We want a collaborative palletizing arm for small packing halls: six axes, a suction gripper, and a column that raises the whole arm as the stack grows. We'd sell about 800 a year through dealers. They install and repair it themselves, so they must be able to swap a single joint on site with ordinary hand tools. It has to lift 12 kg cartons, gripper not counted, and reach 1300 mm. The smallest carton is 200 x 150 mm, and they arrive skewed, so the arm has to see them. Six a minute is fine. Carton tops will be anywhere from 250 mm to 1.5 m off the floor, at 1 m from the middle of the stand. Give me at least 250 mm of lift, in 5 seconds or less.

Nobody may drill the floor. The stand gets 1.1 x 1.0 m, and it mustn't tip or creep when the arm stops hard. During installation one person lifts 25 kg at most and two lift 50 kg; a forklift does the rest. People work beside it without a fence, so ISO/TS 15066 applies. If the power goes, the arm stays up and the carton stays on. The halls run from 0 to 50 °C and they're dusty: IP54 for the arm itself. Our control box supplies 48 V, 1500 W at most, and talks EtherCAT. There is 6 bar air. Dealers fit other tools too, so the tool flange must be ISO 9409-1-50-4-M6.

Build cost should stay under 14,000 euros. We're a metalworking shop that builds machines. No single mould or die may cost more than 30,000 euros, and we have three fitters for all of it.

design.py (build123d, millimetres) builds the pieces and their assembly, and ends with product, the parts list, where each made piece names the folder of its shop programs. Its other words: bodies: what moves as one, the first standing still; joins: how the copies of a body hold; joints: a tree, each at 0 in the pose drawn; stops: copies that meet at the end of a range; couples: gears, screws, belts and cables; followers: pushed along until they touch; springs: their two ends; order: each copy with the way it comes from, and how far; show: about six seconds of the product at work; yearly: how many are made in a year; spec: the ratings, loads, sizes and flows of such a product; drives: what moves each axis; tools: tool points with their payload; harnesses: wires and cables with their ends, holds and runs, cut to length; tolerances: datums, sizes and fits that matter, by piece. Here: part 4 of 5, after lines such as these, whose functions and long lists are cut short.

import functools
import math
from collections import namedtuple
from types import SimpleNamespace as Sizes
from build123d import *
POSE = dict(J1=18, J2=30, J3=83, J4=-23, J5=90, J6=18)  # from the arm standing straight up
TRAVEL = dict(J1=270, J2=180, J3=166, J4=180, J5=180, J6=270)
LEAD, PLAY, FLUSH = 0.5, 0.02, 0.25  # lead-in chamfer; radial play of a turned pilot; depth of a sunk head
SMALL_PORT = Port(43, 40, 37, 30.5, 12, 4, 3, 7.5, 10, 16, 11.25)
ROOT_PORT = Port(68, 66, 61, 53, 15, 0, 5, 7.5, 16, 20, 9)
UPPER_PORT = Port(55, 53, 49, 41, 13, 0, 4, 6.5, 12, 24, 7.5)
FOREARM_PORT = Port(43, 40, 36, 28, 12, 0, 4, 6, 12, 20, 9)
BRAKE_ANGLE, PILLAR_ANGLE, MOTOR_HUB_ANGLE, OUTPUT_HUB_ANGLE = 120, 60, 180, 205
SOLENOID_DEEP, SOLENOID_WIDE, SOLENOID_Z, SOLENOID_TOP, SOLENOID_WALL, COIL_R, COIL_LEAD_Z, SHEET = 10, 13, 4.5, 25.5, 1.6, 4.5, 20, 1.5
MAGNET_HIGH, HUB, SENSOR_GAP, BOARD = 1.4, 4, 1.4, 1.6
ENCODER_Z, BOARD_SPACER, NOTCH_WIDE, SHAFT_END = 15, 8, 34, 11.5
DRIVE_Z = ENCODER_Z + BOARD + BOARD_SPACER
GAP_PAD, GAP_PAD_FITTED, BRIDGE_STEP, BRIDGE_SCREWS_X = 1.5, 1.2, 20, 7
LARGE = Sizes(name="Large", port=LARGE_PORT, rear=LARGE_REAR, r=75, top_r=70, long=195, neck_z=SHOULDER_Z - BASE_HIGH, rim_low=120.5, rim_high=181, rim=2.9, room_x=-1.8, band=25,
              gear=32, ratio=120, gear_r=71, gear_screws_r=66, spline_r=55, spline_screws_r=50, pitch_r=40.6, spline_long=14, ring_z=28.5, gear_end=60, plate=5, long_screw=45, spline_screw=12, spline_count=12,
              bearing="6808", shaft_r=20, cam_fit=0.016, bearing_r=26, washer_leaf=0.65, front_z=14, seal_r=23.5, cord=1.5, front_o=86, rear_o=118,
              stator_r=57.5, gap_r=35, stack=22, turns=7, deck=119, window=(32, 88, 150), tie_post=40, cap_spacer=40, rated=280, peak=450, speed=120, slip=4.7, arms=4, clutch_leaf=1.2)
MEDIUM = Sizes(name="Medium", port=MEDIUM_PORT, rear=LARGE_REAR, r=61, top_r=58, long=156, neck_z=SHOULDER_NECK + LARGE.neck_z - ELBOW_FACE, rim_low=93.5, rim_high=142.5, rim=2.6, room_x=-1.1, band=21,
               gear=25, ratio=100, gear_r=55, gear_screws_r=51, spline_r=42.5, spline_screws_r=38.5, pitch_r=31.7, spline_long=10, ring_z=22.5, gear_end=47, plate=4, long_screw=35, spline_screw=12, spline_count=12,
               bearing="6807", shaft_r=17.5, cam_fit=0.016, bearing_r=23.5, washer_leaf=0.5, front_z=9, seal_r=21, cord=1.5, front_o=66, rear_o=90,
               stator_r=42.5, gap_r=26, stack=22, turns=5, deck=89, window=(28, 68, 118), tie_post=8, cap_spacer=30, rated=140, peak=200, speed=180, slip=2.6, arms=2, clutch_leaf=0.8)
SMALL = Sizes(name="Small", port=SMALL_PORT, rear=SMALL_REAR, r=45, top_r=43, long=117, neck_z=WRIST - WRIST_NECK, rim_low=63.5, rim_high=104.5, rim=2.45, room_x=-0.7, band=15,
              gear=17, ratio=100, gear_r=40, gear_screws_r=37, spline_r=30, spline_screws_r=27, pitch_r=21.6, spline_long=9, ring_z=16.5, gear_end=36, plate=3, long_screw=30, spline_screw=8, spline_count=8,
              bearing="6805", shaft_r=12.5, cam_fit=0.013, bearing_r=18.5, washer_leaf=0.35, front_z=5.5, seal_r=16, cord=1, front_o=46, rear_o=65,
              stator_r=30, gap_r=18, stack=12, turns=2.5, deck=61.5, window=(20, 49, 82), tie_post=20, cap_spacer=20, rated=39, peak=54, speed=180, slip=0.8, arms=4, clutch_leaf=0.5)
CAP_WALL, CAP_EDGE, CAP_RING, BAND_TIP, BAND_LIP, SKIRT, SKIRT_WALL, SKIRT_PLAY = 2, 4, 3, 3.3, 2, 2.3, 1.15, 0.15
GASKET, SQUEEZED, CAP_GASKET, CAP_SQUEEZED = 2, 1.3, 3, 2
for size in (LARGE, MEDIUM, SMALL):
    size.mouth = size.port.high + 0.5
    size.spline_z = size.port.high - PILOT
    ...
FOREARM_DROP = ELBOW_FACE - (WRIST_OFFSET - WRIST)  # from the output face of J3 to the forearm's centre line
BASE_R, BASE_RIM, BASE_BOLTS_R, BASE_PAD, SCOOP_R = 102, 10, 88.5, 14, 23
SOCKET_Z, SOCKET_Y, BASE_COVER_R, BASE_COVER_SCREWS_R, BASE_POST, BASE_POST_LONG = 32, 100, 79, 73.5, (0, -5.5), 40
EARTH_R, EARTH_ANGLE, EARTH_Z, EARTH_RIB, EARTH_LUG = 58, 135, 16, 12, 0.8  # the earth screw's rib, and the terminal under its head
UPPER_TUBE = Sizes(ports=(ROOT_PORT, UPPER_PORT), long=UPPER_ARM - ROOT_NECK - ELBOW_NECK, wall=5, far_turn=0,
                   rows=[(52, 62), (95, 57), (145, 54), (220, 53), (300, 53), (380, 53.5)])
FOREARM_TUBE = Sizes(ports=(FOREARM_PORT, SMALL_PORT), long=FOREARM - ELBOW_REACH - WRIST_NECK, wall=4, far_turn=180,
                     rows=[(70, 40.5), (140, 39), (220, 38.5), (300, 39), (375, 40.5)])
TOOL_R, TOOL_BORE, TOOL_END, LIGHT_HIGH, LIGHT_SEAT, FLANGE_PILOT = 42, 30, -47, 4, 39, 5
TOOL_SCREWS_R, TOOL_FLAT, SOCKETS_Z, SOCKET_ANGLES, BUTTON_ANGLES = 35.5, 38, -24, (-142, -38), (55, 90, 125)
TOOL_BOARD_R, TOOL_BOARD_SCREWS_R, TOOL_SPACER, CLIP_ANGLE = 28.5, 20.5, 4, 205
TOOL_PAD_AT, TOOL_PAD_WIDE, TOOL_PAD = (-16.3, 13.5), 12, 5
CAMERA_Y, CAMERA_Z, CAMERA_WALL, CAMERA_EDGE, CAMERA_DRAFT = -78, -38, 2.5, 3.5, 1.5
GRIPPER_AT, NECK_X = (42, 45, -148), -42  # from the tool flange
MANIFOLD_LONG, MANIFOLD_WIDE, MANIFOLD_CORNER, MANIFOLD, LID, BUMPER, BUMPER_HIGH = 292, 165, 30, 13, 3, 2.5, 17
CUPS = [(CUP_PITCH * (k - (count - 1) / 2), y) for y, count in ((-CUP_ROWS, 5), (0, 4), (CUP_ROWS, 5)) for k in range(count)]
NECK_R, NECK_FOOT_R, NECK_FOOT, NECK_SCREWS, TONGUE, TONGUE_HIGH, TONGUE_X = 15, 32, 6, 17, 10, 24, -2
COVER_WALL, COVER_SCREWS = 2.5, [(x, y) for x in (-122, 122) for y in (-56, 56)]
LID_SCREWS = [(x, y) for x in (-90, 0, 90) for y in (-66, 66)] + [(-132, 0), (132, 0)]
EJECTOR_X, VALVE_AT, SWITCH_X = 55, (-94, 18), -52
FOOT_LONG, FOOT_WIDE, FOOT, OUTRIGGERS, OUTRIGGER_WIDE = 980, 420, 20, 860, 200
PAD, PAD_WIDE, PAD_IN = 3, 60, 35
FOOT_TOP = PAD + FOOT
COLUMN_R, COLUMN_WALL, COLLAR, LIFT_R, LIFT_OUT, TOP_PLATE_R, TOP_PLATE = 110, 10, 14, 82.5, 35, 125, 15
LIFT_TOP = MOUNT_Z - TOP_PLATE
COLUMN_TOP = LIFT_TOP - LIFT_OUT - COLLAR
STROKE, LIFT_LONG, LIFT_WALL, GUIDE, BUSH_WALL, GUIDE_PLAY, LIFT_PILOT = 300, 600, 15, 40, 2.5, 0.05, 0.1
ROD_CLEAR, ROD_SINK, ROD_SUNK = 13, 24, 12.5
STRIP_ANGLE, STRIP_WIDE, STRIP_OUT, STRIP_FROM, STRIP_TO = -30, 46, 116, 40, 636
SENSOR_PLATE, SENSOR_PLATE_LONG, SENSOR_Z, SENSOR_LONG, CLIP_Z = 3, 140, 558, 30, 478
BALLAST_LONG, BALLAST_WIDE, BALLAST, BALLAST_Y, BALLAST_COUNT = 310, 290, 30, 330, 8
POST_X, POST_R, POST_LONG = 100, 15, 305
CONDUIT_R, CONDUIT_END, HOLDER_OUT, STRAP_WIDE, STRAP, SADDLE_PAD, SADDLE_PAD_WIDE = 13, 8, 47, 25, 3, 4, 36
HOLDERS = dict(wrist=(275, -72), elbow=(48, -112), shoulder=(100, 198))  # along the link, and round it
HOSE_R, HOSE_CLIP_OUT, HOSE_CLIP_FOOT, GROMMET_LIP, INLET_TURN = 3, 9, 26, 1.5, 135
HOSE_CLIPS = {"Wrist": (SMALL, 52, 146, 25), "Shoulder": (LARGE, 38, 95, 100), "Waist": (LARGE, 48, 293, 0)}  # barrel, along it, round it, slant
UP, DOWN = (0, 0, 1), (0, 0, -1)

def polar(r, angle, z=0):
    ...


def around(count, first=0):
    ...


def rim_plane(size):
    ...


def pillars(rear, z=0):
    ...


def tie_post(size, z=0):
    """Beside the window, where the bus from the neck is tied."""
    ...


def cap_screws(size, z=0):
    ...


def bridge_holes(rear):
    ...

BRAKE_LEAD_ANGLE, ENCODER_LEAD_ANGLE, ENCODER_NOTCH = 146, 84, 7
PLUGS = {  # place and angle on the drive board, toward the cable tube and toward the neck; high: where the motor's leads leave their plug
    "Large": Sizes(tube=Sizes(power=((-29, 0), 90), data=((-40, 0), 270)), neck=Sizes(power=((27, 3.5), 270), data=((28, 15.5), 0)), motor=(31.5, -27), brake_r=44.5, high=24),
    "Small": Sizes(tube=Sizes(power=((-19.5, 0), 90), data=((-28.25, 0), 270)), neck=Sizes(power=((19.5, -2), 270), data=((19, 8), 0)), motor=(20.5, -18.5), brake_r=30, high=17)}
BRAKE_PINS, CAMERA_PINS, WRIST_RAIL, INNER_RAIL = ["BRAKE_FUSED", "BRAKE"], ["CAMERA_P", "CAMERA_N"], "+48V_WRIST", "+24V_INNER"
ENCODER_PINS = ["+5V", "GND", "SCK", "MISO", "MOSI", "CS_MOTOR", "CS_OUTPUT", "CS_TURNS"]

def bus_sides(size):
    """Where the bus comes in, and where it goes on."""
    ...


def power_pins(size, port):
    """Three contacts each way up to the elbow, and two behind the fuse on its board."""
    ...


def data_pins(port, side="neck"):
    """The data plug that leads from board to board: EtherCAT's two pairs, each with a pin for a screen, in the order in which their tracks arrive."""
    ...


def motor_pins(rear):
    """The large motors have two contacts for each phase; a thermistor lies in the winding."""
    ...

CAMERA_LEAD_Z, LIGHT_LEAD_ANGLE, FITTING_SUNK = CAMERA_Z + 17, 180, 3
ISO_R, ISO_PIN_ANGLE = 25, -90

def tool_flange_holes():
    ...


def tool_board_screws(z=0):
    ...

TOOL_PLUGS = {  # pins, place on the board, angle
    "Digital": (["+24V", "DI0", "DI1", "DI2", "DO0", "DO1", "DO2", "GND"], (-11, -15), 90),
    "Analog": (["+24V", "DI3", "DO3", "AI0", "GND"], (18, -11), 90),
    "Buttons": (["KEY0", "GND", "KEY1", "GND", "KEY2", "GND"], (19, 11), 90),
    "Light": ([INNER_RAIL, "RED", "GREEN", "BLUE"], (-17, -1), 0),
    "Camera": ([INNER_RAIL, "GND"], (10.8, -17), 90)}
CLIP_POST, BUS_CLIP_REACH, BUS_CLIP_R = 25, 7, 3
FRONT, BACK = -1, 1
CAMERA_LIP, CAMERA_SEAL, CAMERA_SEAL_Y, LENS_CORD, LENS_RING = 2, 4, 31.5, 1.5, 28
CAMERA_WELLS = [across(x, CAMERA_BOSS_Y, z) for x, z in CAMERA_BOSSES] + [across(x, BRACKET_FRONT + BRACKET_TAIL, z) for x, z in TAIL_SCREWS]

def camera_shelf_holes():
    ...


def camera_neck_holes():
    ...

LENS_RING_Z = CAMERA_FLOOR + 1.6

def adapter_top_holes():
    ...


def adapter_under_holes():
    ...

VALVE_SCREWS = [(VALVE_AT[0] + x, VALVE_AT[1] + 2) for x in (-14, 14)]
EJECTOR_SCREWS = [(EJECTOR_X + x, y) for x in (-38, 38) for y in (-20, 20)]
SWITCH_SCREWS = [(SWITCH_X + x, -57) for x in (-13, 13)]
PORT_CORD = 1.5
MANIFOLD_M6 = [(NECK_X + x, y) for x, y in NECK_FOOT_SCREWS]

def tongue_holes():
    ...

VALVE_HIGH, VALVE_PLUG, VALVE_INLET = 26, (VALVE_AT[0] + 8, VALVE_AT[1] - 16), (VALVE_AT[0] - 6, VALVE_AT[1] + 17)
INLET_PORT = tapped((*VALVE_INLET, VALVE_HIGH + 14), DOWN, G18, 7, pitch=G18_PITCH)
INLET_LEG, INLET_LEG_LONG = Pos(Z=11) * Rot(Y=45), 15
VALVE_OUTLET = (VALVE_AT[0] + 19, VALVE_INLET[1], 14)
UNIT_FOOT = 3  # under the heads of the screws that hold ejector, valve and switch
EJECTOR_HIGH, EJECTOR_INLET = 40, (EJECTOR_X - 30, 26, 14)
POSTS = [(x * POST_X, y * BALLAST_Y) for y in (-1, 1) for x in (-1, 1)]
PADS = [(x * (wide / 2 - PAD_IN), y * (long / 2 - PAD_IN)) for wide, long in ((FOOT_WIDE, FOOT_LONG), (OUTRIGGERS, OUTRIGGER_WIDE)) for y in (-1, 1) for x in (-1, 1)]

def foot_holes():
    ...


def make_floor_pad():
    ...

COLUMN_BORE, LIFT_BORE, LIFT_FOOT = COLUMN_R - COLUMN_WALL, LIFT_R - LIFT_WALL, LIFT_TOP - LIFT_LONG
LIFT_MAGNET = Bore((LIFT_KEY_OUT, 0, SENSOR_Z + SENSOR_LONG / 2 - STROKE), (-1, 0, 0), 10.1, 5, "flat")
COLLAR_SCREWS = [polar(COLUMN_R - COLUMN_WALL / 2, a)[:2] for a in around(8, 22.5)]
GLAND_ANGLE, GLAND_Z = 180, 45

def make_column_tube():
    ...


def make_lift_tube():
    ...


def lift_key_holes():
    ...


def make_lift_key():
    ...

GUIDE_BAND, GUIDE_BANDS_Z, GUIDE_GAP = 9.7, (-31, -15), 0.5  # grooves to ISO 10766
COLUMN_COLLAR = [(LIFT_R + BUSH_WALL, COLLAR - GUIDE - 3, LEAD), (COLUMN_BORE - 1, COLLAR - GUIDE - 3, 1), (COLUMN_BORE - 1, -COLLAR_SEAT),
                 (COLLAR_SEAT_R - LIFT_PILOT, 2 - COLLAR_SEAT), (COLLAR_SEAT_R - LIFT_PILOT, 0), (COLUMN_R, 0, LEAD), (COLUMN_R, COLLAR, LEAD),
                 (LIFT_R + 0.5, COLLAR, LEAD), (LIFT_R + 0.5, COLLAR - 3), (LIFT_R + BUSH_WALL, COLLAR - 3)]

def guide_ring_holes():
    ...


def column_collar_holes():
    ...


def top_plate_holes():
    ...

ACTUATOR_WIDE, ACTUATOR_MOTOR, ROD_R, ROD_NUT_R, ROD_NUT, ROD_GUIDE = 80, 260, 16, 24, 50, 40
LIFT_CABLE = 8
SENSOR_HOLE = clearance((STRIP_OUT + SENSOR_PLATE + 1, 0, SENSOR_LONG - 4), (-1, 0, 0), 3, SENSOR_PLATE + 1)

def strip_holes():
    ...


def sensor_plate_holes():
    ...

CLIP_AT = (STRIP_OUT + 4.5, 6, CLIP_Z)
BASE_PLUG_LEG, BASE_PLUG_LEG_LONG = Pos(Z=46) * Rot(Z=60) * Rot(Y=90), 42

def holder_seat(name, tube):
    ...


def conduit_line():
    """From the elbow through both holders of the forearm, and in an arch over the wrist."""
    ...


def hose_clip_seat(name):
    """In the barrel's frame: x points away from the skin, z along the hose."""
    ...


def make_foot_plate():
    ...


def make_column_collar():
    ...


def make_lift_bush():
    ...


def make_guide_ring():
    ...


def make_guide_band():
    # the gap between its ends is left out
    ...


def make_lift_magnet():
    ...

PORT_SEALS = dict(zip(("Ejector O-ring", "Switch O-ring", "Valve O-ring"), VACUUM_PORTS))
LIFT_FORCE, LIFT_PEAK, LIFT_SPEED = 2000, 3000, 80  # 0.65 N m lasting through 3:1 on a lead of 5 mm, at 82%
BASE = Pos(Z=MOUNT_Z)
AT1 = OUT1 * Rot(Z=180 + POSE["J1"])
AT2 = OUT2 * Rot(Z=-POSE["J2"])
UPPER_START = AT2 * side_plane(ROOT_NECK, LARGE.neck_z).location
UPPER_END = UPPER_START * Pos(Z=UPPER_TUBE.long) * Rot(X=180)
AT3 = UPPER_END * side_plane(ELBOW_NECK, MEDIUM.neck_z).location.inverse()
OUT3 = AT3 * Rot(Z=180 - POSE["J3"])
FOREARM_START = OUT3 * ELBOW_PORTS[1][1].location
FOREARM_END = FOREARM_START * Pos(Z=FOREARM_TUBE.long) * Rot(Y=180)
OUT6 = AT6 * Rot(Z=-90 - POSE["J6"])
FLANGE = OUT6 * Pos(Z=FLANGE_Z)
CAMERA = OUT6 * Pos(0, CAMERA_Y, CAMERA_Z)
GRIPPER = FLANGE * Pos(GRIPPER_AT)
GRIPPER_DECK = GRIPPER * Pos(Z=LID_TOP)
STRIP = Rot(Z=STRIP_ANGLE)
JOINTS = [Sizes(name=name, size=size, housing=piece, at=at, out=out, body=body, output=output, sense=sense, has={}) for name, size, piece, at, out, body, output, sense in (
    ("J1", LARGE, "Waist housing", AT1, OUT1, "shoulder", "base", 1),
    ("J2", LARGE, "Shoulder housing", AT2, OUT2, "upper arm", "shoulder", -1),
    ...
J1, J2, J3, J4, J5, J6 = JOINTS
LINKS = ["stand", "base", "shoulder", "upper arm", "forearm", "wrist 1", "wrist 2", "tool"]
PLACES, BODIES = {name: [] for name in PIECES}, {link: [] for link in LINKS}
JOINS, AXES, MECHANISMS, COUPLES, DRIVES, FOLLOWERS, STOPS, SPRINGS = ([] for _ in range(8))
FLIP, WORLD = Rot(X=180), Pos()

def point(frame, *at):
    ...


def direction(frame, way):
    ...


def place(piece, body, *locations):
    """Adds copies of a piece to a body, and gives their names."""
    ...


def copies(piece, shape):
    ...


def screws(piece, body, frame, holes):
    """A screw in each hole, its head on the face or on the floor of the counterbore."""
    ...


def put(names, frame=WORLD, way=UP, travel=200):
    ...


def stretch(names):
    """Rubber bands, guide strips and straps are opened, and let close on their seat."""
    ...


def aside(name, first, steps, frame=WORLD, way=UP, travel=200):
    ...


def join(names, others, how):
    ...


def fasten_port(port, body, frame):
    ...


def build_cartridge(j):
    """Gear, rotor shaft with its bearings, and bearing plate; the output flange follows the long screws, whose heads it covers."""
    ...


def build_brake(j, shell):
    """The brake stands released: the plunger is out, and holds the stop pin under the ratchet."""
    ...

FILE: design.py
def fit_encoder_ring(j, part, body, frame, seat_r):
    screw_at = frame * Pos(seat_r, 0, -MAGNET_HIGH - HUB / 2) * Rot(Y=90)
    return [put(place(f"{j.size.rear.name} {part} encoder ring", body, frame), j.at), put(place("Set screw M2x4", body, screw_at), screw_at, UP, 8)]


def build_joint(j):
    """A joint is built and run in on the bench, all but its cap. Gives its housing and the steps."""
    size, rear, at, spins = j.size, j.size.rear, j.at, f"{j.name} rotor"
    deck = at * Pos(Z=size.deck)
    shell = place(j.housing, j.body, at)
    windings = join(place(f"{size.name} stator", j.body, at), shell, "glue")
    steps = [put(windings, at, DOWN), *build_cartridge(j), *build_brake(j, shell)]
    encoder, drive = place(f"{rear.name} encoder board", j.body, deck * Pos(Z=ENCODER_Z)), place(f"{size.name} drive board", j.body, deck * Pos(Z=DRIVE_Z))
    crown, post = place(f"{size.name} cap ring", j.body, at * Pos(Z=size.cap_ring_z)), place(f"Spacer M3x{size.tie_post}", j.body, deck * Pos(tie_post(size)))
    lower, middle, upper = (place(f"Spacer M3x{long}", j.body, *(deck * Pos(p) for p in pillars(rear, z)))
                            for long, z in ((ENCODER_Z, 0), (BOARD_SPACER, ENCODER_Z + BOARD), (size.cap_spacer, DRIVE_Z + BOARD)))
    steps += [*fit_encoder_ring(j, "motor", spins, deck * Pos(Z=ENCODER_Z - SENSOR_GAP) * Rot(Z=MOTOR_HUB_ANGLE), rear.flats / 2),
              *(put(names, at) for names in (lower + post, encoder, middle)),
              *fit_encoder_ring(j, "output", j.output, deck * Pos(Z=ENCODER_Z + BOARD + SENSOR_GAP) * Rot(Z=OUTPUT_HUB_ANGLE) * FLIP, rear.tube_r - PLAY)]
    bridge = place(f"{rear.name} heat bridge", j.body, deck)
    steps += [put(names, at) for names in (
        bridge, screws("Screw M3x25", j.body, deck, bridge_holes(rear)),
        join(place(f"{rear.name} thermal pad", j.body, deck * Pos(Z=DRIVE_Z - (GAP_PAD + GAP_PAD_FITTED) / 2)), bridge, "glue"), drive, upper, crown,
        place("Button screw M3x8", j.body, *(at * Pos(p) for p in pillars(rear, size.cap_ring_z + CAP_RING))))]
    j.has.update(housing=shell[0], stator=windings[0], encoder=encoder[0], drive=drive[0], crown=crown[0], post=post[0])
    on, moves = sorted((j.body, j.output), key=LINKS.index)
    axis = {"type": "hinge", "at": point(at, 0, 0, size.spline_end), "axis": direction(at, (0, 0, j.sense))}
    AXES.append({"name": j.name, "on": on, "moves": moves, **axis, "range": [-TRAVEL[j.name] - POSE[j.name], TRAVEL[j.name] - POSE[j.name]]})
    MECHANISMS.append({"name": spins, "on": j.body, "moves": spins, **axis})
    COUPLES.append({"follows": spins, "drive": j.name, "ratio": (size.ratio + 1) * (1 if moves == j.output else -1), "unit": True,
                    "between": [j.has["cam"], j.has["spline" if moves == j.output else "flexspline"]]})
    DRIVES.append({"joint": j.name, "by": [windings[0], j.has["rotor"]], "rated": size.rated, "peak": size.peak, "speed": size.speed, "brake": True})
    return shell, steps


def fit_joint(j, frame):
    return aside(j.name, *build_joint(j), frame, UP, 60)


def fit_ring(j):
    return put(place(f"{j.size.name} joint ring", j.output, j.out), j.out, UP, 40)


def close_output(j):
    return [*fasten_port(j.size.port, j.output, j.out), stretch(place(f"{j.size.name} cover band", j.output, j.out))]


def close_tube(port, name, body, frame):
    return [*fasten_port(port, body, frame), stretch(place(f"{name} cover band", body, frame))]


def fit_wrist(j, before):
    """A wrist joint's collar, with the bright ring on it, goes over the output of the joint before."""
    shell, steps = build_joint(j)
    return [*aside(j.name, shell, [*steps, fit_ring(before)], before.at, DOWN, 40), *close_output(before)]


def fit_cap(j):
    size, n, at = j.size, j.size.name, j.at
    top = place(f"{n} cap", j.body, at)
    trim = join(place(f"{n} slanted band", j.body, at), top, "glue")
    gasket = join(place(f"{n} cap gasket", j.body, at * rim_plane(size).offset((CAP_SQUEEZED - CAP_GASKET) / 2).location), trim, "glue")
    return [*aside(f"{j.name} cap", top, [put(trim, at, DOWN), put(gasket, at, DOWN)], at, UP, 80),
            put(place("Button screw M3x6", j.body, *(at * Pos(p) for p in cap_screws(size, size.cap_ring_z + CAP_RING + CAP_WALL))), at, UP, 20)]


GLAND_AT = STRIP * Plane(polar(COLUMN_R, GLAND_ANGLE, GLAND_Z), UP, polar(1, GLAND_ANGLE)).location
OUTWARD = (1, 0, 0)


def build_stand():
    foot, tube = place("Foot plate", "stand", Pos(Z=PAD)), place("Column tube", "stand", STRIP)
    join(foot, tube, "weld")  # a MAG seam outside, 50 mm under the guide ring's track
    posts = place("Ballast post", "stand", *(Pos(x, y, FOOT_TOP) for x, y in POSTS))
    ballast = [place("Ballast plate", "stand", *(Pos(0, side * BALLAST_Y, FOOT_TOP + k * BALLAST) for side in (-1, 1))) for k in range(BALLAST_COUNT)]
    actuator = place("Lift actuator", "stand", WORLD) + place("Lift rod", "base", WORLD)
    AXES.append({"name": "lift", "type": "slide", "on": "stand", "moves": "base", "at": [0, 0, COLUMN_TOP], "axis": list(UP), "range": [0, STROKE]})
    DRIVES.append({"joint": "lift", "by": actuator, "rated": LIFT_FORCE, "peak": LIFT_PEAK, "speed": LIFT_SPEED, "brake": True})
    STOPS.extend({"joint": "lift", "at": end, "between": actuator[::-1]} for end in (0, STROKE))
    return [{"put": foot}, put(tube), put(posts), put(actuator, travel=700), put(screws("Sunk screw M10x35", "stand", Pos(Z=PAD), foot_holes()), way=DOWN, travel=40),
            put(place("Cable gland", "stand", GLAND_AT), GLAND_AT, UP, 30),
            put(join(place("Floor pad", "stand", *map(Pos, PADS)), foot, "glue"), way=DOWN, travel=20),
            *build_lift(), *fit_strip(),
            *(put(join(layer, under, "rests"), travel=400) for layer, under in zip(ballast, [foot, *ballast])),
            put(join(place("Post cap", "stand", *(Pos(x, y, FOOT_TOP + POST_LONG) for x, y in POSTS)), posts, "press"))]


def build_lift():
    guide_at, collar_at, top = STRIP * Pos(Z=LIFT_FOOT + 8), STRIP * Pos(Z=COLUMN_TOP), Pos(Z=LIFT_TOP)
    collar, key, top_plate = place("Column collar", "stand", collar_at), place("Lift key", "base", STRIP), place("Top plate", "base", top)
    rod_seat = top * Pos(Z=TOP_PLATE - ROD_SUNK)
    return [*aside("lift tube", place("Lift tube", "base", STRIP), [
        put(place("Guide ring", "base", guide_at), way=DOWN), put(screws("Screw M6x20", "base", guide_at, guide_ring_holes()), way=DOWN),
        stretch(place("Guide band", "base", *(guide_at * Pos(Z=z) for z in GUIDE_BANDS_Z)))], travel=700),
        put(key, STRIP, OUTWARD, 40), put(screws("Screw M10x30", "base", STRIP, lift_key_holes()), STRIP, OUTWARD, 50),
        put(join(place("Lift magnet", "base", STRIP * Plane(LIFT_MAGNET.at, z_dir=LIFT_MAGNET.along).location), key, "glue"), STRIP, OUTWARD, 20),
        *aside("column collar", collar, [put(join(place("Lift bush", "stand", collar_at * Pos(Z=COLUMN_COLLAR[0][1])), collar, "press"), way=DOWN)]),
        put(screws("Screw M4x12", "stand", collar_at, column_collar_holes())),
        put(top_plate), put(screws("Screw M6x20", "base", top, [hole for hole in top_plate_holes() if hole.sink])),
        put(place("Washer M10", "base", rod_seat)), put(place("Thread lock screw M10x20", "base", rod_seat * Pos(Z=2))),
        put(join(place("Dowel 6x12", "base", *(BASE * Pos(polar(BASE_BOLTS_R, a, -5.5)) for a in (0, 180))), top_plate, "press"))]


def fit_strip():
    strip, plate_at, sensor_at = place("Side strip", "stand", STRIP), STRIP * Plane((STRIP_OUT, 0, STRIP_TO), (0, 1, 0), OUTWARD).location, STRIP * Pos(Z=SENSOR_Z)
    return [put(names, STRIP, OUTWARD, 30) for names in (
        strip, screws("Sunk screw M4x12", "stand", STRIP, [hole for hole in strip_holes() if hole.sink]),
        place("Sensor plate", "stand", plate_at), screws("Button screw M4x16", "stand", plate_at, sensor_plate_holes()),
        place("Column sensor", "stand", sensor_at), screws("Button screw M3x8", "stand", sensor_at, [SENSOR_HOLE]),
        join(place("Strip clip", "stand", STRIP * Pos(Z=CLIP_Z)), strip, "glue"))]


BASE_SOCKET_AT = BASE * Pos(0, SOCKET_Y - 2, SOCKET_Z) * Rot(X=-90)


def build_base():
    socket = place("Base socket", "base", BASE_SOCKET_AT)
    bolts = [BASE * Pos(polar(BASE_BOLTS_R, a, BASE_PAD - 1)) for a in around(4, 45)]
    post = place("Base tie post", "base", BASE * Pos(*BASE_POST, 4 + BASE_POST_LONG) * FLIP)
    return [*aside("base", place("Base", "base", BASE), [
        put(socket, BASE_SOCKET_AT), put(place("Screw M4x12", "base", BASE * Pos(polar(EARTH_R, EARTH_ANGLE, EARTH_Z - EARTH_LUG)) * FLIP), way=DOWN),
        *aside("base cover", place("Base cover", "base", BASE * Pos(Z=2)), [put(post), put(place("Button screw M3x6", "base", BASE * Pos(*BASE_POST, 2) * FLIP), way=DOWN)], way=DOWN),
        put(place("Button screw M3x6", "base", *(BASE * Pos(polar(BASE_COVER_SCREWS_R, a, 2)) * FLIP for a in around(4, 20))), way=DOWN)]),
        put(place("Washer M10", "base", *bolts)), put(place("Screw M10x30", "base", *(at * Pos(Z=2) for at in bolts))),
        put(place("Base plug", "base", BASE_SOCKET_AT), BASE_SOCKET_AT)]


def tool_fitting(angle):
    return OUT6 * Plane(polar(TOOL_R - FITTING_SUNK, angle, SOCKETS_Z), UP, polar(1, angle)).location


TOOL_PLUG_AT = tool_fitting(SOCKET_ANGLES[0])
TOOL_BOARD_AT = OUT6 * Pos(Z=TOOL_END + FLANGE_PILOT + TOOL_SPACER)
BUS_CLIP_AT = TOOL_BOARD_AT * Rot(Z=CLIP_ANGLE) * Pos(TOOL_BOARD_SCREWS_R, 0, BOARD + CLIP_POST)


def build_tool_end():
    body, light, seat = place("Tool body", "tool", OUT6), OUT6 * Pos(Z=TOOL_END), TOOL_END + FLANGE_PILOT
    fittings = zip(("Digital socket", "Analog socket", *["Teach button"] * 3), map(tool_fitting, SOCKET_ANGLES + BUTTON_ANGLES))
    front, back, wells = (0, FRONT, 0), (0, BACK, 0), [CAMERA * well.offset(CAMERA_WALL).location for well in CAMERA_WELLS]
    return [*aside("tool end", body, [
        *(put(place(piece, "tool", at), at) for piece, at in fittings),
        put(join(place("Status light", "tool", light), body, "glue"), way=DOWN), put(join(place("Status ring", "tool", light), body, "glue"), way=DOWN),
        *aside("camera", place("Camera bracket", "tool", CAMERA), [
            put(place("Camera seal", "tool", CAMERA * Plane.XZ.offset(-CAMERA_SEAL_Y - CAMERA_SEAL).location), CAMERA, back),
            put(place("Camera module", "tool", CAMERA), way=DOWN), put(screws("Screw M3x10", "tool", CAMERA, camera_shelf_holes()[:2])),
            stretch(place("Lens O-ring", "tool", CAMERA * Pos(Z=LENS_RING_Z))),
            put(place("Camera back", "tool", CAMERA), CAMERA, back), put(place("Button screw M3x6", "tool", *wells[2:]), CAMERA, back)], CAMERA, front),
        put(screws("Screw M4x30", "tool", CAMERA, camera_neck_holes()[:2]), CAMERA, front),
        *aside("tool flange", place("Tool flange", "tool", OUT6), [
            put(join(place("Tool thermal pad", "tool", OUT6 * Pos(*TOOL_PAD_AT, seat + (TOOL_SPACER - TOOL_PAD) / 2)), ["Tool flange-1"], "glue")),
            put(place("Board sleeve", "tool", *(OUT6 * Pos(at) for at in tool_board_screws(seat)))), put(place("Tool board", "tool", TOOL_BOARD_AT)),
            put(place("Button screw M3x12", "tool", *(TOOL_BOARD_AT * Pos(at) for at in tool_board_screws(BOARD)[:2]))), put(place("Clip post", "tool", BUS_CLIP_AT * Pos(Z=-CLIP_POST))),
            put(place("Bus clip", "tool", BUS_CLIP_AT)), put(place("Button screw M3x6", "tool", BUS_CLIP_AT * Pos(Z=2)))], way=DOWN),
        put(screws("Screw M3x10", "tool", OUT6, [hole for hole in tool_flange_holes() if hole.sink]), way=DOWN), fit_ring(J6)], way=DOWN, travel=40),
        *close_output(J6),
        put(place("Camera front", "tool", CAMERA), CAMERA, front), put(place("Button screw M3x8", "tool", *wells[:2]), CAMERA, back),
        put(place("Tool plug", "tool", TOOL_PLUG_AT), TOOL_PLUG_AT, UP, 7)]


INLET_AT = GRIPPER_DECK * Pos(INLET_PORT.at) * Rot(Z=INLET_TURN)


def build_gripper():
    deck, neck_at = GRIPPER_DECK, GRIPPER_DECK * Pos(X=NECK_X)
    adapter, manifold = place("Gripper adapter", "tool", FLANGE), place("Manifold", "tool", GRIPPER)
    ejector, valve = place("Ejector", "tool", deck), place("Gripper valve", "tool", deck)
    cups = [GRIPPER * Pos(x, y) for x, y in CUPS]
    nipples = place("Cup nipple", "tool", *cups)
    return [*aside("adapter", adapter, [
        put(place("Neck block", "tool", FLANGE), way=DOWN), put(screws("Screw M5x20", "tool", FLANGE, adapter_top_holes()[:-1])),
        put(join(place("Dowel 6x12", "tool", FLANGE * Pos(polar(ISO_R, ISO_PIN_ANGLE, -6))), adapter, "press"))], way=DOWN),
        put(screws("Screw M6x16", "tool", FLANGE, adapter_under_holes()), way=DOWN),
        *aside("gripper", manifold, [
            put(nipples, way=DOWN), put(join(place("Suction cup", "tool", *cups), nipples, "press"), way=DOWN),
            put(place("Manifold gasket", "tool", GRIPPER * Pos(Z=MANIFOLD - (SQUEEZED + GASKET) / 2))), put(place("Manifold lid", "tool", deck * Pos(Z=-LID))),
            put([place(name, "tool", deck * Pos(x, y, 0.375 * PORT_CORD))[0] for name, (x, y, _) in PORT_SEALS.items()]),
            put(place("Gripper neck", "tool", neck_at)),
            *aside("ejector", ejector, [put(join(place("Check valve", "tool", deck * Pos(X=EJECTOR_X)), ejector, "press"), way=DOWN)]), put(valve), put(place("Vacuum switch", "tool", deck)),
            put(place("Screw M6x20", "tool", *(deck * Pos(x, y, NECK_FOOT) for x, y in MANIFOLD_M6))),
            put(place("Screw M4x12", "tool", *(deck * Pos(x, y) for x, y in LID_SCREWS), *(deck * Pos(x, y, UNIT_FOOT) for x, y in VALVE_SCREWS + EJECTOR_SCREWS + SWITCH_SCREWS))),
            put(place("Gripper cover", "tool", deck)), put(place("Screw M4x12", "tool", *(deck * Pos(x, y, COVER_WALL) for x, y in COVER_SCREWS))),
            put(join(place("Silencer", "tool", deck * Pos(EJECTOR_X, 0, EJECTOR_HIGH)), ejector, "press")),
            put(join(place("Gripper bumper", "tool", GRIPPER), manifold, "glue"), way=DOWN),
            put(place("Air inlet fitting", "tool", INLET_AT)), put(place("Valve plug", "tool", deck * Pos(*VALVE_PLUG, VALVE_HIGH + 20)))], way=DOWN),
        put(screws("Screw M6x20", "tool", neck_at, tongue_holes()), neck_at, (1, 0, 0), 25)]


HOLDER_AT, HOSE_CLIP_AT = {}, {}
CONDUIT_ENDS = [FOREARM_START * Plane(conduit_line() @ t, z_dir=(conduit_line() % t) * (1 - 2 * t)).location for t in (0, 1)]


def fit_holder(name, tube, body, start):
    along, angle = HOLDERS[name]
    at = start * Pos(Z=along) * Rot(Z=angle)
    HOLDER_AT[name] = start * holder_seat(name, tube)
    webbing = join(place(f"{name.capitalize()} strap", body, at), [f"{body.capitalize()} tube-1"], "clamp")
    return [put(place(f"{name.capitalize()} saddle pad", body, at), at, (1, 0, 0), 30), stretch(webbing),
            put(place("Hose holder", body, HOLDER_AT[name]) + place("Holder latch", body, HOLDER_AT[name]), at, (1, 0, 0), 30)]


def fit_hose_clip(name, j):
    at = HOSE_CLIP_AT[name] = j.at * hose_clip_seat(name)
    return put(join(place(f"{name} hose clip", j.body, at), [j.has["housing"]], "glue"), at, OUTWARD, 20)


ORDER = [
    *build_stand(), *build_base(),
    fit_ring(J1), *fit_joint(J1, AT1), *close_output(J1),
    fit_ring(J2), *fit_joint(J2, AT2), *close_output(J2),
    put(place("Upper arm tube", "upper arm", UPPER_START), UPPER_START), *close_tube(ROOT_PORT, "Root", "upper arm", UPPER_START),
    *fit_joint(J3, UPPER_START), *close_tube(UPPER_PORT, "Upper arm", "upper arm", UPPER_END),
    *aside("elbow", place("Elbow", "forearm", OUT3), [fit_ring(J3)], AT3, DOWN, 60), *close_output(J3),
    put(place("Forearm tube", "forearm", FOREARM_START), FOREARM_START), *close_tube(FOREARM_PORT, "Forearm", "forearm", FOREARM_START),
    *fit_joint(J4, FOREARM_START), *close_tube(SMALL_PORT, "Forearm", "forearm", FOREARM_END),
    *fit_wrist(J5, J4), *fit_wrist(J6, J5), *build_tool_end(),
    *(step for j in JOINTS for step in fit_cap(j)), *build_gripper(),
    *fit_holder("wrist", FOREARM_TUBE, "forearm", FOREARM_START), *fit_holder("elbow", FOREARM_TUBE, "forearm", FOREARM_START),
    *fit_holder("shoulder", UPPER_TUBE, "upper arm", UPPER_START),
    put(join(place("Holder grommet", "upper arm", HOLDER_AT["shoulder"] * Pos(Z=STRAP_WIDE / 2) * FLIP), ["Hose holder-3"], "press"), HOLDER_AT["shoulder"], UP, 40),
    *map(fit_hose_clip, HOSE_CLIPS, (J5, J2, J1)),
    {"put": join(place("Conduit", "forearm", FOREARM_START) * 2, ["Hose holder-1", "Hose holder-2"], "clamp")[:1], "in_place": "threaded"},
    *(put(join(place("Conduit end", "forearm", at), ["Conduit-1"], "press"), at, DOWN, 20) for at in CONDUIT_ENDS)]

# ================================================================ wiring
# 48 V, 18 A without end and 31 A at peak: from the control box, which is left out, by the base cable and the M23 socket, then from drive board to drive board.
# 5 V, 0.4 A: an LM5164 on each drive board, and 3.3 V from it by linear regulators. Tool board: 3.3 V, 0.3 A by an LM5164, and 24 V, 1.5 A by the TPS54360.
# No mains enters the arm. The control box guards the 48 V up to the elbow (20 A), a fuse on the elbow's board the thinner wires from there on (8 A), one on each drive
# the brake's coil (0.1 A, resettable). The tool's sockets lie behind a current limit (2 A at most) that shuts off on a short, camera and light behind a resettable fuse (0.5 A).
# The earth core ends on a screw of its own in the base casting; the screens are earthed in the control box.
# Each drive board: power in and out on J1 and J2, data on J6 and J7. Motor: DRV8353 and six MOSFETs, plug J3. Brake solenoid: Q7 and Q8 in series, plug J4. Both encoders: SPI, plug J5.
# Two channels: a second controller on each drive reads encoders, currents and brake for itself, and either one takes the torque off and drops the brake.
# Tool board: gripper valve and vacuum switch on J2 (digital socket), analog socket on J3, buttons on J4, status light on J5, the camera's supply on J6.
# The lift has its own cable: 48 V, 5 A from the control box behind a fuse of 6.3 A, and CAN from the gateway in the cabinet beside it to the drive in the actuator, whose brake holds without current.
# The stop button is on the control box's hand stick: the motors stop the arm, the box cuts the 48 V, and the brakes fall in and hold it.
HARNESSES = []
CORE_COLOURS = ["brown", "blue", "white", "grey", "pink", "yellow", "green", "red"]
PAIR = {"kind": "2x0.05 screened twisted pair robot cable", "d": 1.3}  # 100 ohm, AWG30 in PFA, with a served screen
TWISTED = "AWG26 PTFE flex twisted"  # two make a 100 ohm pair without screen or jacket, which bears 3900 degrees a metre
PAIR_COLOURS, CAMERA_COLOURS = [("yellow", "orange", "screen"), ("white", "blue", "screen")], ("green", "violet")


def end(copy, by, frame, at, out, row=None, **more):
    return {"on": copy, "by": by, "at": point(frame, *at), "out": direction(frame, out), **({"row": direction(frame, row)} if row else {}), **more}


def hold(frame, at, along, **how):
    return {**how, "at": point(frame, *at), "along": direction(frame, along)}


def way(frame, *places):
    return [point(frame, *at) for at in places]


def harness(name, after, ends, runs, holds=None, **conductors):
    HARNESSES.append({"name": name, **({"after": after} if after else {}), "ends": ends, "holds": holds or {}, "runs": runs, **conductors})


def wire_joint(j):
    """The leads of motor, brake and encoders, laid on the bench."""
    size, rear, plugs, drive, long = j.size, j.size.rear, PLUGS[j.size.rear.name], j.has["drive"], LEADS[j.size.name]
    top, rise, (x, y) = j.at * Pos(Z=size.deck + DRIVE_Z + BOARD), size.stator_r + (6.8 if size is LARGE else 9), plugs.motor
    gauge, amps = {"Large": ("AWG16", 8), "Medium": ("AWG18", 6.7), "Small": ("AWG22", 3.5)}[size.name]
    leads = {f"PHASE_{phase}": (f"{gauge} PTFE {colour}", amps) for phase, colour in zip("UVW", ("red", "white", "black"))}
    low = size.stack_end + size.turns / 2 + 0.1
    harness(f"{j.name} motor", drive,
            {"motor": end(j.has["stator"], "lead", j.at, (size.stator_r - 2.5, -1, low), (1, 0, 0), (0, 1, 0), pitch=1), "drive": {"board": drive, "ref": "J3", "fitted_in_place": True}},
            [["motor", long.motor, *way(j.at, (rise - 3, -1, low - 1.5), (rise + 1.5, -2, low + 1), (rise, -5, low + 10)),
              *way(top, (rise - 3, -11, -6), (rise - 5, -12, 5), ((rise + x - 9) / 2, (y - 12) / 2, plugs.high + 5), (x + 2, y + 1, plugs.high + 5)), "drive"]],
            wires=[[net, f"motor.{k}", f"drive.{k}", *leads.get(net, ("AWG26 PTFE yellow", 0.01))] for k, net in enumerate(motor_pins(rear), 1)])
    harness(f"{j.name} brake", drive,
            {"coil": end(j.has["solenoid"], "lead", j.has["coil_at"], (-1, SOLENOID_WIDE / 2, COIL_LEAD_Z), (0, 1, 0), (1, 0, 0), pitch=1.2), "drive": {"board": drive, "ref": "J4"}},
            [["coil", long.brake, *way(top, *(polar(rear.board_r - 2, BRAKE_LEAD_ANGLE, z) for z in (-1, 8)), polar(plugs.brake_r + 3, BRAKE_LEAD_ANGLE + 4, 13)), "drive"]],
            wires=[[net, f"coil.{k}", f"drive.{k}", f"AWG26 PTFE {colour}", 0.1] for k, net, colour in zip((1, 2), BRAKE_PINS, ("red", "blue"))])
    harness(f"{j.name} encoders", drive, {"encoders": {"board": j.has["encoder"], "ref": "J1"}, "drive": {"board": drive, "ref": "J5"}},
            [["encoders", long.encoders, *way(top, polar(rear.board_r - 1.5, ENCODER_LEAD_ANGLE, -3.3)), "drive"]],
            wires=[[net, f"encoders.{k}", f"drive.{k}", f"AWG30 PTFE {CORE_COLOURS[k - 1]}", 0.13 if k < 3 else 0.01] for k, net in enumerate(ENCODER_PINS, 1)])


# A bus is a finished harness of loose fine-stranded wires and two pairs. It is tied on both sides of its joint at the middle of the travel, and its plugs pass the cable tube one by one.
# The wrist twists its buses on 100 mm, by 1800 degrees a metre (J6: 2700), so their pairs have no screens; the earthed castings shield them.
Side = namedtuple("Side", "ends nets tails hold way")

def drive_plugs(j, side, **more):
    """The ends and the nets of a drive board's power and data plugs."""
    k = bus_sides(j.size).index(side)
    port = ("IN", "OUT")[k]
    return [{"board": j.has["drive"], "ref": f"J{first + k}", "keyed": "by its reach from the tie", **more} for first in (1, 6)], [power_pins(j.size, port), data_pins(port, side)]


def tube_side(j, off_axis=0):
    """From the drive board over the tie on the cap ring, and down the cable tube."""
    size, z = j.size, j.size.cap_ring_z + CAP_RING + 1
    return Side(*drive_plugs(j, "tube"), [[long] for long in LEADS[size.name].tube], hold(j.at, (size.rear.tie_x, 0, z), (1, 0, 0), tie=j.has["crown"]),
                way(j.at, (-3, 0, z - 4), *((off_axis, 0, at) for at in (z - 16, size.deck, 10))))


def neck_side(j, **more):
    """From the drive board down past the tie post, through the window, and out by the middle of the neck."""
    size, plugs, (x, y, _) = j.size, PLUGS[j.size.rear.name], tie_post(j.size)
    top, tie = j.at * Pos(Z=size.deck + DRIVE_Z + BOARD), (x + 2, y - 5.5, size.deck + size.tie_post - 3)
    tails = [[long, *way(top, (at[0] + 2, at[1], high), ((at[0] + x) / 2, at[1], high + 4), (x - 1, (at[1] + tie[1]) / 2, 14))]
             for long, (at, _), high in zip(LEADS[size.name].neck, (plugs.neck.power, plugs.neck.data), (plugs.high + 4, 16))]
    window = [(size.room_r - 3.5, 7, size.deck + 4)] * (size is LARGE)
    return Side(*drive_plugs(j, "neck", **more), tails, hold(j.at, tie, DOWN, tie=j.has["post"], **more), way(j.at, *window, (size.r + 1, 2, size.neck_z + 1)))


def linked(net, other):
    return net if net == other else f"{net}>{other}"


def wire_bus(name, after, first, between, second, gauge, amps, cover=None, screened=True):
    trunk = ["a", BUS_LENGTHS[name], *first.way, *between, *second.way[::-1], "b"]
    ends, runs = {}, [{"via": trunk, "cover": cover} if cover else trunk]
    for key, side in (("a", first), ("b", second)):
        for kind, plug, tail in zip(("power", "data"), side.ends, side.tails):
            ends[f"{kind}_{key}"] = plug
            runs.append([f"{kind}_{key}", *tail, key])
    (power, data), (far_power, far_data) = first.nets, second.nets
    start = "data_a" if "data_a" in ends else "power_a"  # the base socket has both
    wires = [[linked(*nets), f"power_a.{k}", f"power_b.{k}", f"{gauge} PTFE flex {'black' if 'GND' in nets else 'red'}", round(2 * amps / len(power), 2)]
             for k, nets in enumerate(zip(power, far_power), 1)]
    near, far, cables = list(data.items()), list(far_data.items()), []
    for pair in zip((near[:3], near[3:]), (far[3:], far[:3]), PAIR_COLOURS):  # each port sends to the other's receiver
        cores = [[linked(net, other), str(pin), str(to), colour, 0.02] for (pin, net), (to, other), colour in zip(*pair)]
        if screened:
            cables.append({**PAIR, "from": start, "to": "data_b", "cores": cores})
        else:
            wires += [[net, f"{start}.{pin}", f"data_b.{to}", f"{TWISTED} {colour}", load] for net, pin, to, colour, load in cores[:2]]
    harness(name, after, ends, runs, {"a": first.hold, "b": second.hold}, wires=wires, cables=cables)


# free lengths; tube and neck: from the power plug and from the data plug to their tie
LEADS = {"Large": Sizes(motor=122, brake=36, encoders=16, tube=(34, 58), neck=(54, 49)),
         "Medium": Sizes(motor=102, brake=36, encoders=16, tube=(25, 48), neck=(72, 58)),
         "Small": Sizes(motor=82, brake=36, encoders=16, tube=(14, 28), neck=(44, 44))}
BUS_LENGTHS = {"Base bus": 228, "Shoulder bus": 258, "Upper arm bus": 585, "Forearm bus": 715, "Wrist 1 bus": 148, "Wrist 2 bus": 148, "Tool bus": 182}
for j in JOINTS:
    wire_joint(j)
# The ways of the M23 socket, the same inside and outside: 1 to 3 +48 V, 4 to 6 ground, 7 to 12 EtherCAT, 13 and 14 camera, 15 earth; 16 is empty
BASE_PINS = dict(enumerate([*power_pins(LARGE, "IN"), *data_pins("BOX").values(), *CAMERA_PINS, "PE"], 1))


def base_ways(nets):
    return {pin: net for pin, net in BASE_PINS.items() if net in nets}


def base_leads(nets, y):
    """A row of the socket's own leads."""
    ways = base_ways(nets)
    return end("Base socket-1", "lead", BASE_SOCKET_AT, (0, y, -12), DOWN, (1, 0, 0),
               pins={str(pin): point(BASE_SOCKET_AT, 1.2 * (k - (len(ways) - 1) / 2), y, -12) for k, pin in enumerate(ways)})


BASE_SIDE = Side([base_leads([*power_pins(LARGE, "IN"), *data_pins("BOX").values()], 0)], [power_pins(LARGE, "IN"), base_ways(data_pins("BOX").values())],
                 [[104, *way(BASE, (0, 55, SOCKET_Z - 2), (0, 16, SOCKET_Z - 10))]], hold(BASE, (0, 0, BASE_POST_LONG), UP, tie="Base tie post-1", after="@base"), [])
# half a slack turn in the tool body adds to the length that J6 twists
TOOL_SIDE = Side([{"board": "Tool board-1", "ref": ref, "after": "Bus clip-1"} for ref in ("J1", "J7")], [power_pins(SMALL, "IN"), data_pins("IN")],
                 [[30, *way(OUT6, (-8, -12, -8), (-3, -8, -8), (-5, -2, -13))], [42, *way(OUT6, (-6, -13, -10), (3, -10, -14), (7, -2, -21))]],
                 hold(BUS_CLIP_AT, (-BUS_CLIP_REACH, 0, BUS_CLIP_R), (0, -1, 0), by="Bus clip-1"), way(OUT6, (-17, 4, -8), (-14, 15, -7), (-4, 17, -7), (1, 8, -7), (0, 0, 0)))
wire_bus("Base bus", "@J1", BASE_SIDE, [], tube_side(J1), "AWG18", 18)
wire_bus("Shoulder bus", "@J2", neck_side(J1, after=J1.has["drive"]), [], tube_side(J2), "AWG18", 14)
wire_bus("Upper arm bus", "@J3", neck_side(J2), way(UPPER_START, (0, 0, 20), (0, 0, UPPER_TUBE.long - 20)), neck_side(J3, after=J3.has["drive"]), "AWG18", 9, "braid")
wire_bus("Forearm bus", "@J4", tube_side(J3, -4), way(OUT3, (15, 0, 12 - FOREARM_DROP)) + way(FOREARM_START, (0, 0, 10), (0, 0, FOREARM_TUBE.long - 20)),
         neck_side(J4, after=J4.has["drive"]), "AWG22", 6)
wire_bus("Wrist 1 bus", "@J5", tube_side(J4), [], neck_side(J5, after=J5.has["drive"]), "AWG22", 4, screened=False)
wire_bus("Wrist 2 bus", "@J6", tube_side(J5), [], neck_side(J6, after=J6.has["drive"]), "AWG22", 3, screened=False)
wire_bus("Tool bus", "@tool end", tube_side(J6), [], TOOL_SIDE, "AWG22", 1.3, screened=False)
harness("Earth lead", f"Screw M4x12-{len(COLLAR_SCREWS) + 1}", {"socket": base_leads(["PE"], 6), "screw": end("Base-1", "ring M4", BASE, polar(EARTH_R, EARTH_ANGLE, EARTH_Z), (1, 0, 0), DOWN)},
        [["socket", 64, *way(BASE, (-2, 58, SOCKET_Z - 7)), "screw"]], wires=[["PE", f"socket.{pin}", "screw.1", "1.5 mm2 green-yellow"] for pin in base_ways(["PE"])])


# The camera's 100BASE-T1 pair touches no board. It is drawn in beside the buses, from the base socket to the camera, with one more plug under the elbow's cap.
def camera_by_tube(j):
    """Tied under the cap ring's finger, and down the cable tube: its tie, and the way from there."""
    size, z, y = j.size, j.size.cap_ring_z - 1.2, j.size.rear.tube_bore - 2.5
    return hold(j.at, (size.rear.tie_x + 5.5, y + 10, z), (0, -1, 0), tie=j.has["crown"]), way(j.at, *((0, y, at) for at in (z - 14, size.deck, 10)))


def camera_by_neck(j):
    """Tied inside the cap ring's rim, down through the window, and out by the neck."""
    size, z = j.size, j.size.cap_ring_z + CAP_RING / 2
    return (hold(j.at, polar(size.rear.pillar_r - 4.1, CAMERA_TIE_ANGLE, z), polar(1, CAMERA_TIE_ANGLE + 90), tie=j.has["crown"]),
            way(j.at, (size.rear.pillar_r - 4, 6, z - 7), (size.room_r - 7, 2, z - 18), (size.room_r - 4, 2, size.deck + 6), (size.r + 1, -3, size.neck_z + 1)))


def camera_over_board(j):
    """From the rim, inside the pillar, to the finger."""
    r, z = j.size.rear.pillar_r, j.size.cap_ring_z - 3
    return way(j.at, polar(r - 8, PILLAR_ANGLE, z), polar(r - 9, 90, z))


def wire_camera(name, after, ends, pins, stretches, last):
    """A stretch is a tie's name, the tie, the free length to it, and the way there."""
    via = [step for tie, _, long, places in stretches for step in (long, *places, tie)]
    harness(name, after, dict(zip("ab", ends)), [["a", *via, *last, "b"]], {tie: at for tie, at, _, _ in stretches},
            wires=[[net, f"a.{pin}", f"b.{k}", f"{TWISTED} {colour}", 0.02] for k, net, pin, colour in zip((1, 2), CAMERA_PINS, pins, CAMERA_COLOURS)])


CAMERA_TIE_ANGLE, CAMERA_PLUG_AT = 30, (8, 46, MEDIUM.cap_ring_z - 1.8)
(FINGER_TIE, TUBE_WAY), (RIM_TIE, NECK_WAY) = ([dict(zip(POSE, column)) for column in zip(*map(side, JOINTS))] for side in (camera_by_tube, camera_by_neck))
wire_camera("Lower camera pair", "@J3", [base_leads(CAMERA_PINS, -6), end(J3.has["crown"], "PicoBlade 2", AT3, CAMERA_PLUG_AT, (1, 0, 0), (0, 1, 0), mates="Upper camera pair.a")], base_ways(CAMERA_PINS), [
    ("base", hold(BASE, (3.8, BASE_POST[1], BASE_POST_LONG), UP, tie="Base tie post-1", after="@base"), 108, way(BASE, (3, 55, SOCKET_Z + 4), (8, 10, SOCKET_Z - 6))),
    ("J1 finger", FINGER_TIE["J1"], 228, TUBE_WAY["J1"][::-1]), ("J1 rim", RIM_TIE["J1"], 80, camera_over_board(J1)[::-1]),
    ("J2 finger", FINGER_TIE["J2"], 312, NECK_WAY["J1"] + TUBE_WAY["J2"][::-1]), ("J2 rim", RIM_TIE["J2"], 80, camera_over_board(J2)[::-1]),
    ("J3 rim", RIM_TIE["J3"], 710, NECK_WAY["J2"] + way(UPPER_START, (0, 8, 20), (0, 8, UPPER_TUBE.long - 20)) + NECK_WAY["J3"][::-1])], [44, camera_over_board(J3)[0]])
wire_camera("Upper camera pair", "@tool end", [end(J3.has["crown"], "PicoBlade 2", AT3, CAMERA_PLUG_AT, (-1, 0, 0), (0, 1, 0), mates="Lower camera pair.b"),
                                               end("Camera module-1", "PicoBlade 2", CAMERA, (-2.5, 0, 0), UP, (0, 1, 0))], (1, 2), [
    ("J3 finger", FINGER_TIE["J3"], 36, []),
    ("J4 rim", RIM_TIE["J4"], 785, TUBE_WAY["J3"] + way(OUT3, (15, 6, 12 - FOREARM_DROP)) + way(FOREARM_START, (0, -6, 10), (0, -6, FOREARM_TUBE.long - 20)) + NECK_WAY["J4"][::-1]),
    ("J4 finger", FINGER_TIE["J4"], 52, camera_over_board(J4)), ("J5 rim", RIM_TIE["J5"], 192, TUBE_WAY["J4"] + NECK_WAY["J5"][::-1]),
    ("J5 finger", FINGER_TIE["J5"], 52, camera_over_board(J5)), ("J6 rim", RIM_TIE["J6"], 192, TUBE_WAY["J5"] + NECK_WAY["J6"][::-1]),
    ("J6 finger", FINGER_TIE["J6"], 52, camera_over_board(J6)), ("clip", TOOL_SIDE.hold, 192, TUBE_WAY["J6"] + way(OUT6, (5, 8, -5), (-2, 21, -6), (-16, 17, -7), (-19, 4, -8)))],
            [90, *way(OUT6, (-7, -20, -12), (-2, -32, CAMERA_LEAD_Z), (-2, CAMERA_Y + 12, CAMERA_LEAD_Z))])


def tool_lead(name, ref, amps, far, long, *places, **cover):
    supply = dict.fromkeys(("+24V", INNER_RAIL, "GND"), amps)
    harness(f"{name} lead", "@tool flange", {"board": {"board": "Tool board-1", "ref": ref, "fitted_in_place": True}, "far": far},
            [{"via": ["board", long, *way(OUT6, *places), "far"], **cover}],
            wires=[[net, f"board.{k}", f"far.{k}", f"{'AWG24' if amps > 1 else 'AWG28'} PTFE {CORE_COLOURS[k - 1]}", supply.get(net, 0.1)] for k, net in enumerate(TOOL_PLUGS[name][0], 1)])


def fitting_end(copy, angle):
    return end(copy, "lead", tool_fitting(angle), (0, 0, -9), DOWN, (0, 1, 0), pitch=0.9)


tool_lead("Digital", "J2", 1.5, fitting_end("Digital socket-1", SOCKET_ANGLES[0]), 21, (-14, -14, -23))
tool_lead("Analog", "J3", 1.5, fitting_end("Analog socket-1", SOCKET_ANGLES[1]), 50, (19, -9, -17), (13, -7, -14), (12, -9, -21))
tool_lead("Light", "J5", 0.35, end("Status light-1", "lead", OUT6, polar(LIGHT_SEAT, LIGHT_LEAD_ANGLE, TOOL_END + 2.3), polar(-1, LIGHT_LEAD_ANGLE), (0, 1, 0), pitch=0.5), 45,
          (-21, -1, -23), (-26.5, 0, -29), (-26.5, 0, -41))
# the camera lead's hole in the tool body is filled with silicone, which is not drawn
tool_lead("Camera", "J6", 0.35, end("Camera module-1", "lead", CAMERA, (2.5, 0, 0), UP, (1, 0, 0), pitch=1), 88,
          (8, -17, -21), (3, -23, CAMERA_LEAD_Z), (2, -32, CAMERA_LEAD_Z), (2, CAMERA_Y + 12, CAMERA_LEAD_Z), (2, CAMERA_Y + 2, CAMERA_LEAD_Z - 5), cover="twisted")
harness("Button leads", "@tool flange",
        {"board": {"board": "Tool board-1", "ref": "J4", "fitted_in_place": True}, **{f"key{k}": fitting_end(f"Teach button-{k + 1}", a) | {"by": "solder", "pitch": 3, "after": "Teach button-3"} for k, a in enumerate(BUTTON_ANGLES)}},
        [["board", 36, *way(OUT6, (16, 10, -16), (6, 9, -13)), "fork"], *(["fork", long, f"key{k}"] for k, long in enumerate((24, 22, 24)))], {"fork": hold(OUT6, (0, 12, -16), (0, 0.6, -0.8))},
        wires=[[net, f"board.{k + 1}", f"key{k // 2}.{k % 2 + 1}", f"AWG28 PTFE {CORE_COLOURS[k]}", 0.01] for k, net in enumerate(TOOL_PLUGS["Buttons"][0])])

harness("Gripper cable", None,
        {"tool": end("Digital socket-1", "M8 8", TOOL_PLUG_AT, (-15, 0, 12), (-1, 0, 0), drawn="Tool plug-1"),
         "valve": end("Gripper valve-1", "M12 5", GRIPPER_DECK, (*VALVE_PLUG, VALVE_HIGH + 62), UP, drawn="Valve plug-1")},
        [["tool", 116, *way(OUT6, (-38, 8, -69)), "valve"]],
        cables=[{"kind": "5x0.25 cable", "d": 4.6, "from": "tool", "to": "valve",
                 "cores": [["+24V", "1", "1", "brown", 0.25], ["DI0", "2", "4", "black", 0.01], ["DO0", "5", "2", "white", 0.1], ["DO1", "6", "5", "grey", 0.1], ["GND", "8", "3", "blue", 0.1]]}])
harness("Vacuum switch lead", "Vacuum switch-1",
        {"switch": end("Vacuum switch-1", "lead", GRIPPER_DECK, (SWITCH_X - 18, -42, 10), (-1, 0, 0), (0, 1, 0), pitch=1.2),
         "valve": end("Gripper valve-1", "JST PH 3", GRIPPER_DECK, (VALVE_AT[0], VALVE_AT[1] - 26, 10), (0, -1, 0), (1, 0, 0))},
        [["switch", 44, "valve"]], wires=[[net, f"switch.{k}", f"valve.{k}", f"AWG26 {CORE_COLOURS[k - 1]}", 0.05] for k, net in enumerate(("+24V", "GND", "DI0"), 1)])
HOSE = {"kind": "black PU hose 6x4", "d": 6}
harness("Ejector hose", "Vacuum switch-1",
        {"valve": end("Gripper valve-1", "fitting", GRIPPER_DECK, VALVE_OUTLET, (1, 0, 0)), "ejector": end("Ejector-1", "fitting", GRIPPER_DECK, EJECTOR_INLET, (0, 1, 0))},
        [["valve", 140, *way(GRIPPER_DECK, (-25, 55, 14), (5, 64, 14)), "ejector"]], cables=[{**HOSE, "from": "valve", "to": "ejector"}])
# The air hose runs outside the arm and is held on each link but the second of the wrist, with one bow of slack over J5 and J6, one each over J4, J3 and J2, and a loop on the floor for J1 and the lift.
HOSE_HOLDS = {"wrist": hold(HOSE_CLIP_AT["Wrist"], (0, 0, 0), DOWN, by="Wrist hose clip-1"),
              "mouth": hold(CONDUIT_ENDS[1], (0, 0, GROMMET_LIP / 2), UP, by="Conduit end-2"),
              "tail": hold(CONDUIT_ENDS[0], (0, 0, GROMMET_LIP / 2), DOWN, by="Conduit end-1"),
              "holder": hold(PLACES["Holder grommet"][0] * Rot(Y=-10), (0, 0, GROMMET_LIP / 2), UP, by="Holder grommet-1"),
              **{name.lower(): hold(HOSE_CLIP_AT[name], (0, 0, 0), UP, by=f"{name} hose clip-1") for name in ("Shoulder", "Waist")}}
harness("Air hose", None,
        {"valve": end("Air inlet fitting-1", "fitting", INLET_AT * INLET_LEG, (0, 0, INLET_LEG_LONG), UP), "supply": {"by": "open", "at": [-470, 400, 5], "out": [-1, 0, 0]}},
        [["valve", 610, [29, -804, 1067], [-32, -736, 1080], [-79, -675, 1125], [-74, -670, 1211], [-22, -731, 1246], [30, -801, 1220], "wrist"],
         ["wrist", 400, [82, -893, 1156], [70, -906, 1100], [31, -891, 1059], [-19, -862, 1046], [-69, -833, 1059], [-115, -819, 1095], "mouth"],
         {"via": ["mouth", round(conduit_line().length), *way(FOREARM_START, *(conduit_line() @ (k / 24) for k in range(23, 0, -1))), "tail"], "dressed": True, "in": "Conduit-1"},
         ["tail", 665, [196, -370, 1283], [212, -402, 1192], [168, -375, 1111], [99, -308, 1096], [39, -233, 1122], [-17, -152, 1130], "holder"],
         ["holder", 232, "shoulder"],
         ["shoulder", 470, [-149, 64, 872], [-185, 99, 822], [-201, 133, 764], [-159, 147, 715], [-97, 123, 727], [-67, 87, 779], "waist"],
         ["waist", 2150, [-110, 120, 940], [-170, 190, 840], [-200, 190, 600], [-240, 160, 367], [-308, 110, 99], [-440, 140, 6], [-600, 150, 5], [-760, 170, 5], [-860, 290, 5], [-740, 400, 5], "supply"]],
        HOSE_HOLDS, cables=[{**HOSE, "from": "valve", "to": "supply"}])
BASE_CORES = [*[("red 1.5 mm2", 6)] * 3, *[("black 1.5 mm2", 6)] * 3, *((colour, 0.02) for pair in (*PAIR_COLOURS, CAMERA_COLOURS) for colour in pair), ("green-yellow 1.5 mm2", 0)]
harness("Base cable", None,
        {"arm": end("Base socket-1", "M23 16", BASE_SOCKET_AT * BASE_PLUG_LEG, (0, 0, BASE_PLUG_LEG_LONG), UP, drawn="Base plug-1"), "box": {"by": "open", "at": [900, 145, 8], "out": [-1, 0, 0]}},
        [["arm", 1360, [95, 145, 480], [170, 145, 270], [300, 145, 110], [490, 145, 25], [670, 145, 8], "box"]],
        cables=[{"kind": "black 15x0.25 screened hybrid robot cable with three twisted pairs", "d": 13, "from": "arm", "to": "box",
                 "cores": [[net, str(k), str(k), *core] for (k, net), core in zip(BASE_PINS.items(), BASE_CORES)]}])
harness("Column sensor cable", None,
        {"sensor": end("Column sensor-1", "mould", STRIP, (STRIP_OUT + SENSOR_PLATE + 3, 0, SENSOR_Z), DOWN), "box": {"by": "open", "at": [470, -140, 4], "out": [-1, 0, 0]}},
        [["sensor", 81, "clip", 765, *way(STRIP, (STRIP_OUT + 8, 18, 300), (STRIP_OUT + 20, 45, 100)), [205, -105, 2 * FOOT], [280, -140, 4], "box"]], {"clip": hold(STRIP, CLIP_AT, DOWN, by="Strip clip-1")},
        cables=[{"kind": "black 3x0.14 cable", "d": 4, "from": "sensor", "to": "box",
                 "cores": [[net, str(k), str(k), CORE_COLOURS[k - 1], 0.02] for k, net in enumerate(("+24V_BOX", "GND", "COLUMN"), 1)]}])
harness("Lift cable", "Cable gland-1",
        {"lift": end("Lift actuator-1", "screw", WORLD, (-ACTUATOR_WIDE / 2, 23, GLAND_Z), direction(GLAND_AT, UP), UP, pitch=3.5), "box": {"by": "open", "at": [-330, 330, 4], "out": [0.3, -1, 0]}},
        [["lift", 67, "gland", 380, [-190, 125, FOOT_TOP + 8], [-285, 215, 6], "box"]], {"gland": hold(GLAND_AT, (0, 0, 5), UP, by="Cable gland-1")},
        cables=[{"kind": "black 4x0.75 screened cable with a twisted pair", "d": LIFT_CABLE, "from": "lift", "to": "box",
                 "cores": [[net, str(k), str(k), CORE_COLOURS[k - 1], amps] for k, (net, amps) in enumerate((("+48V_LIFT", 5), ("GND", 5), ("CAN_H", 0.05), ("CAN_L", 0.05)), 1)]}])

if __name__ == "__main__":
    assembly = Compound(children=[
        *copies("Foot plate", make_foot_plate()),  # Foot plate
        *copies("Floor pad", make_floor_pad()),  # Floor pad
        *copies("Column tube", make_column_tube()),  # Column tube
        *copies("Column collar", make_column_collar()),  # Column collar
        *copies("Lift bush", make_lift_bush()),  # Lift bush
        *copies("Lift tube", make_lift_tube()),  # Lift tube
        *copies("Guide ring", make_guide_ring()),  # Guide ring
        *copies("Guide band", make_guide_band()),  # Guide band
        *copies("Lift key", make_lift_key()),  # Lift key
        *copies("Lift magnet", make_lift_magnet()),  # Lift magnet
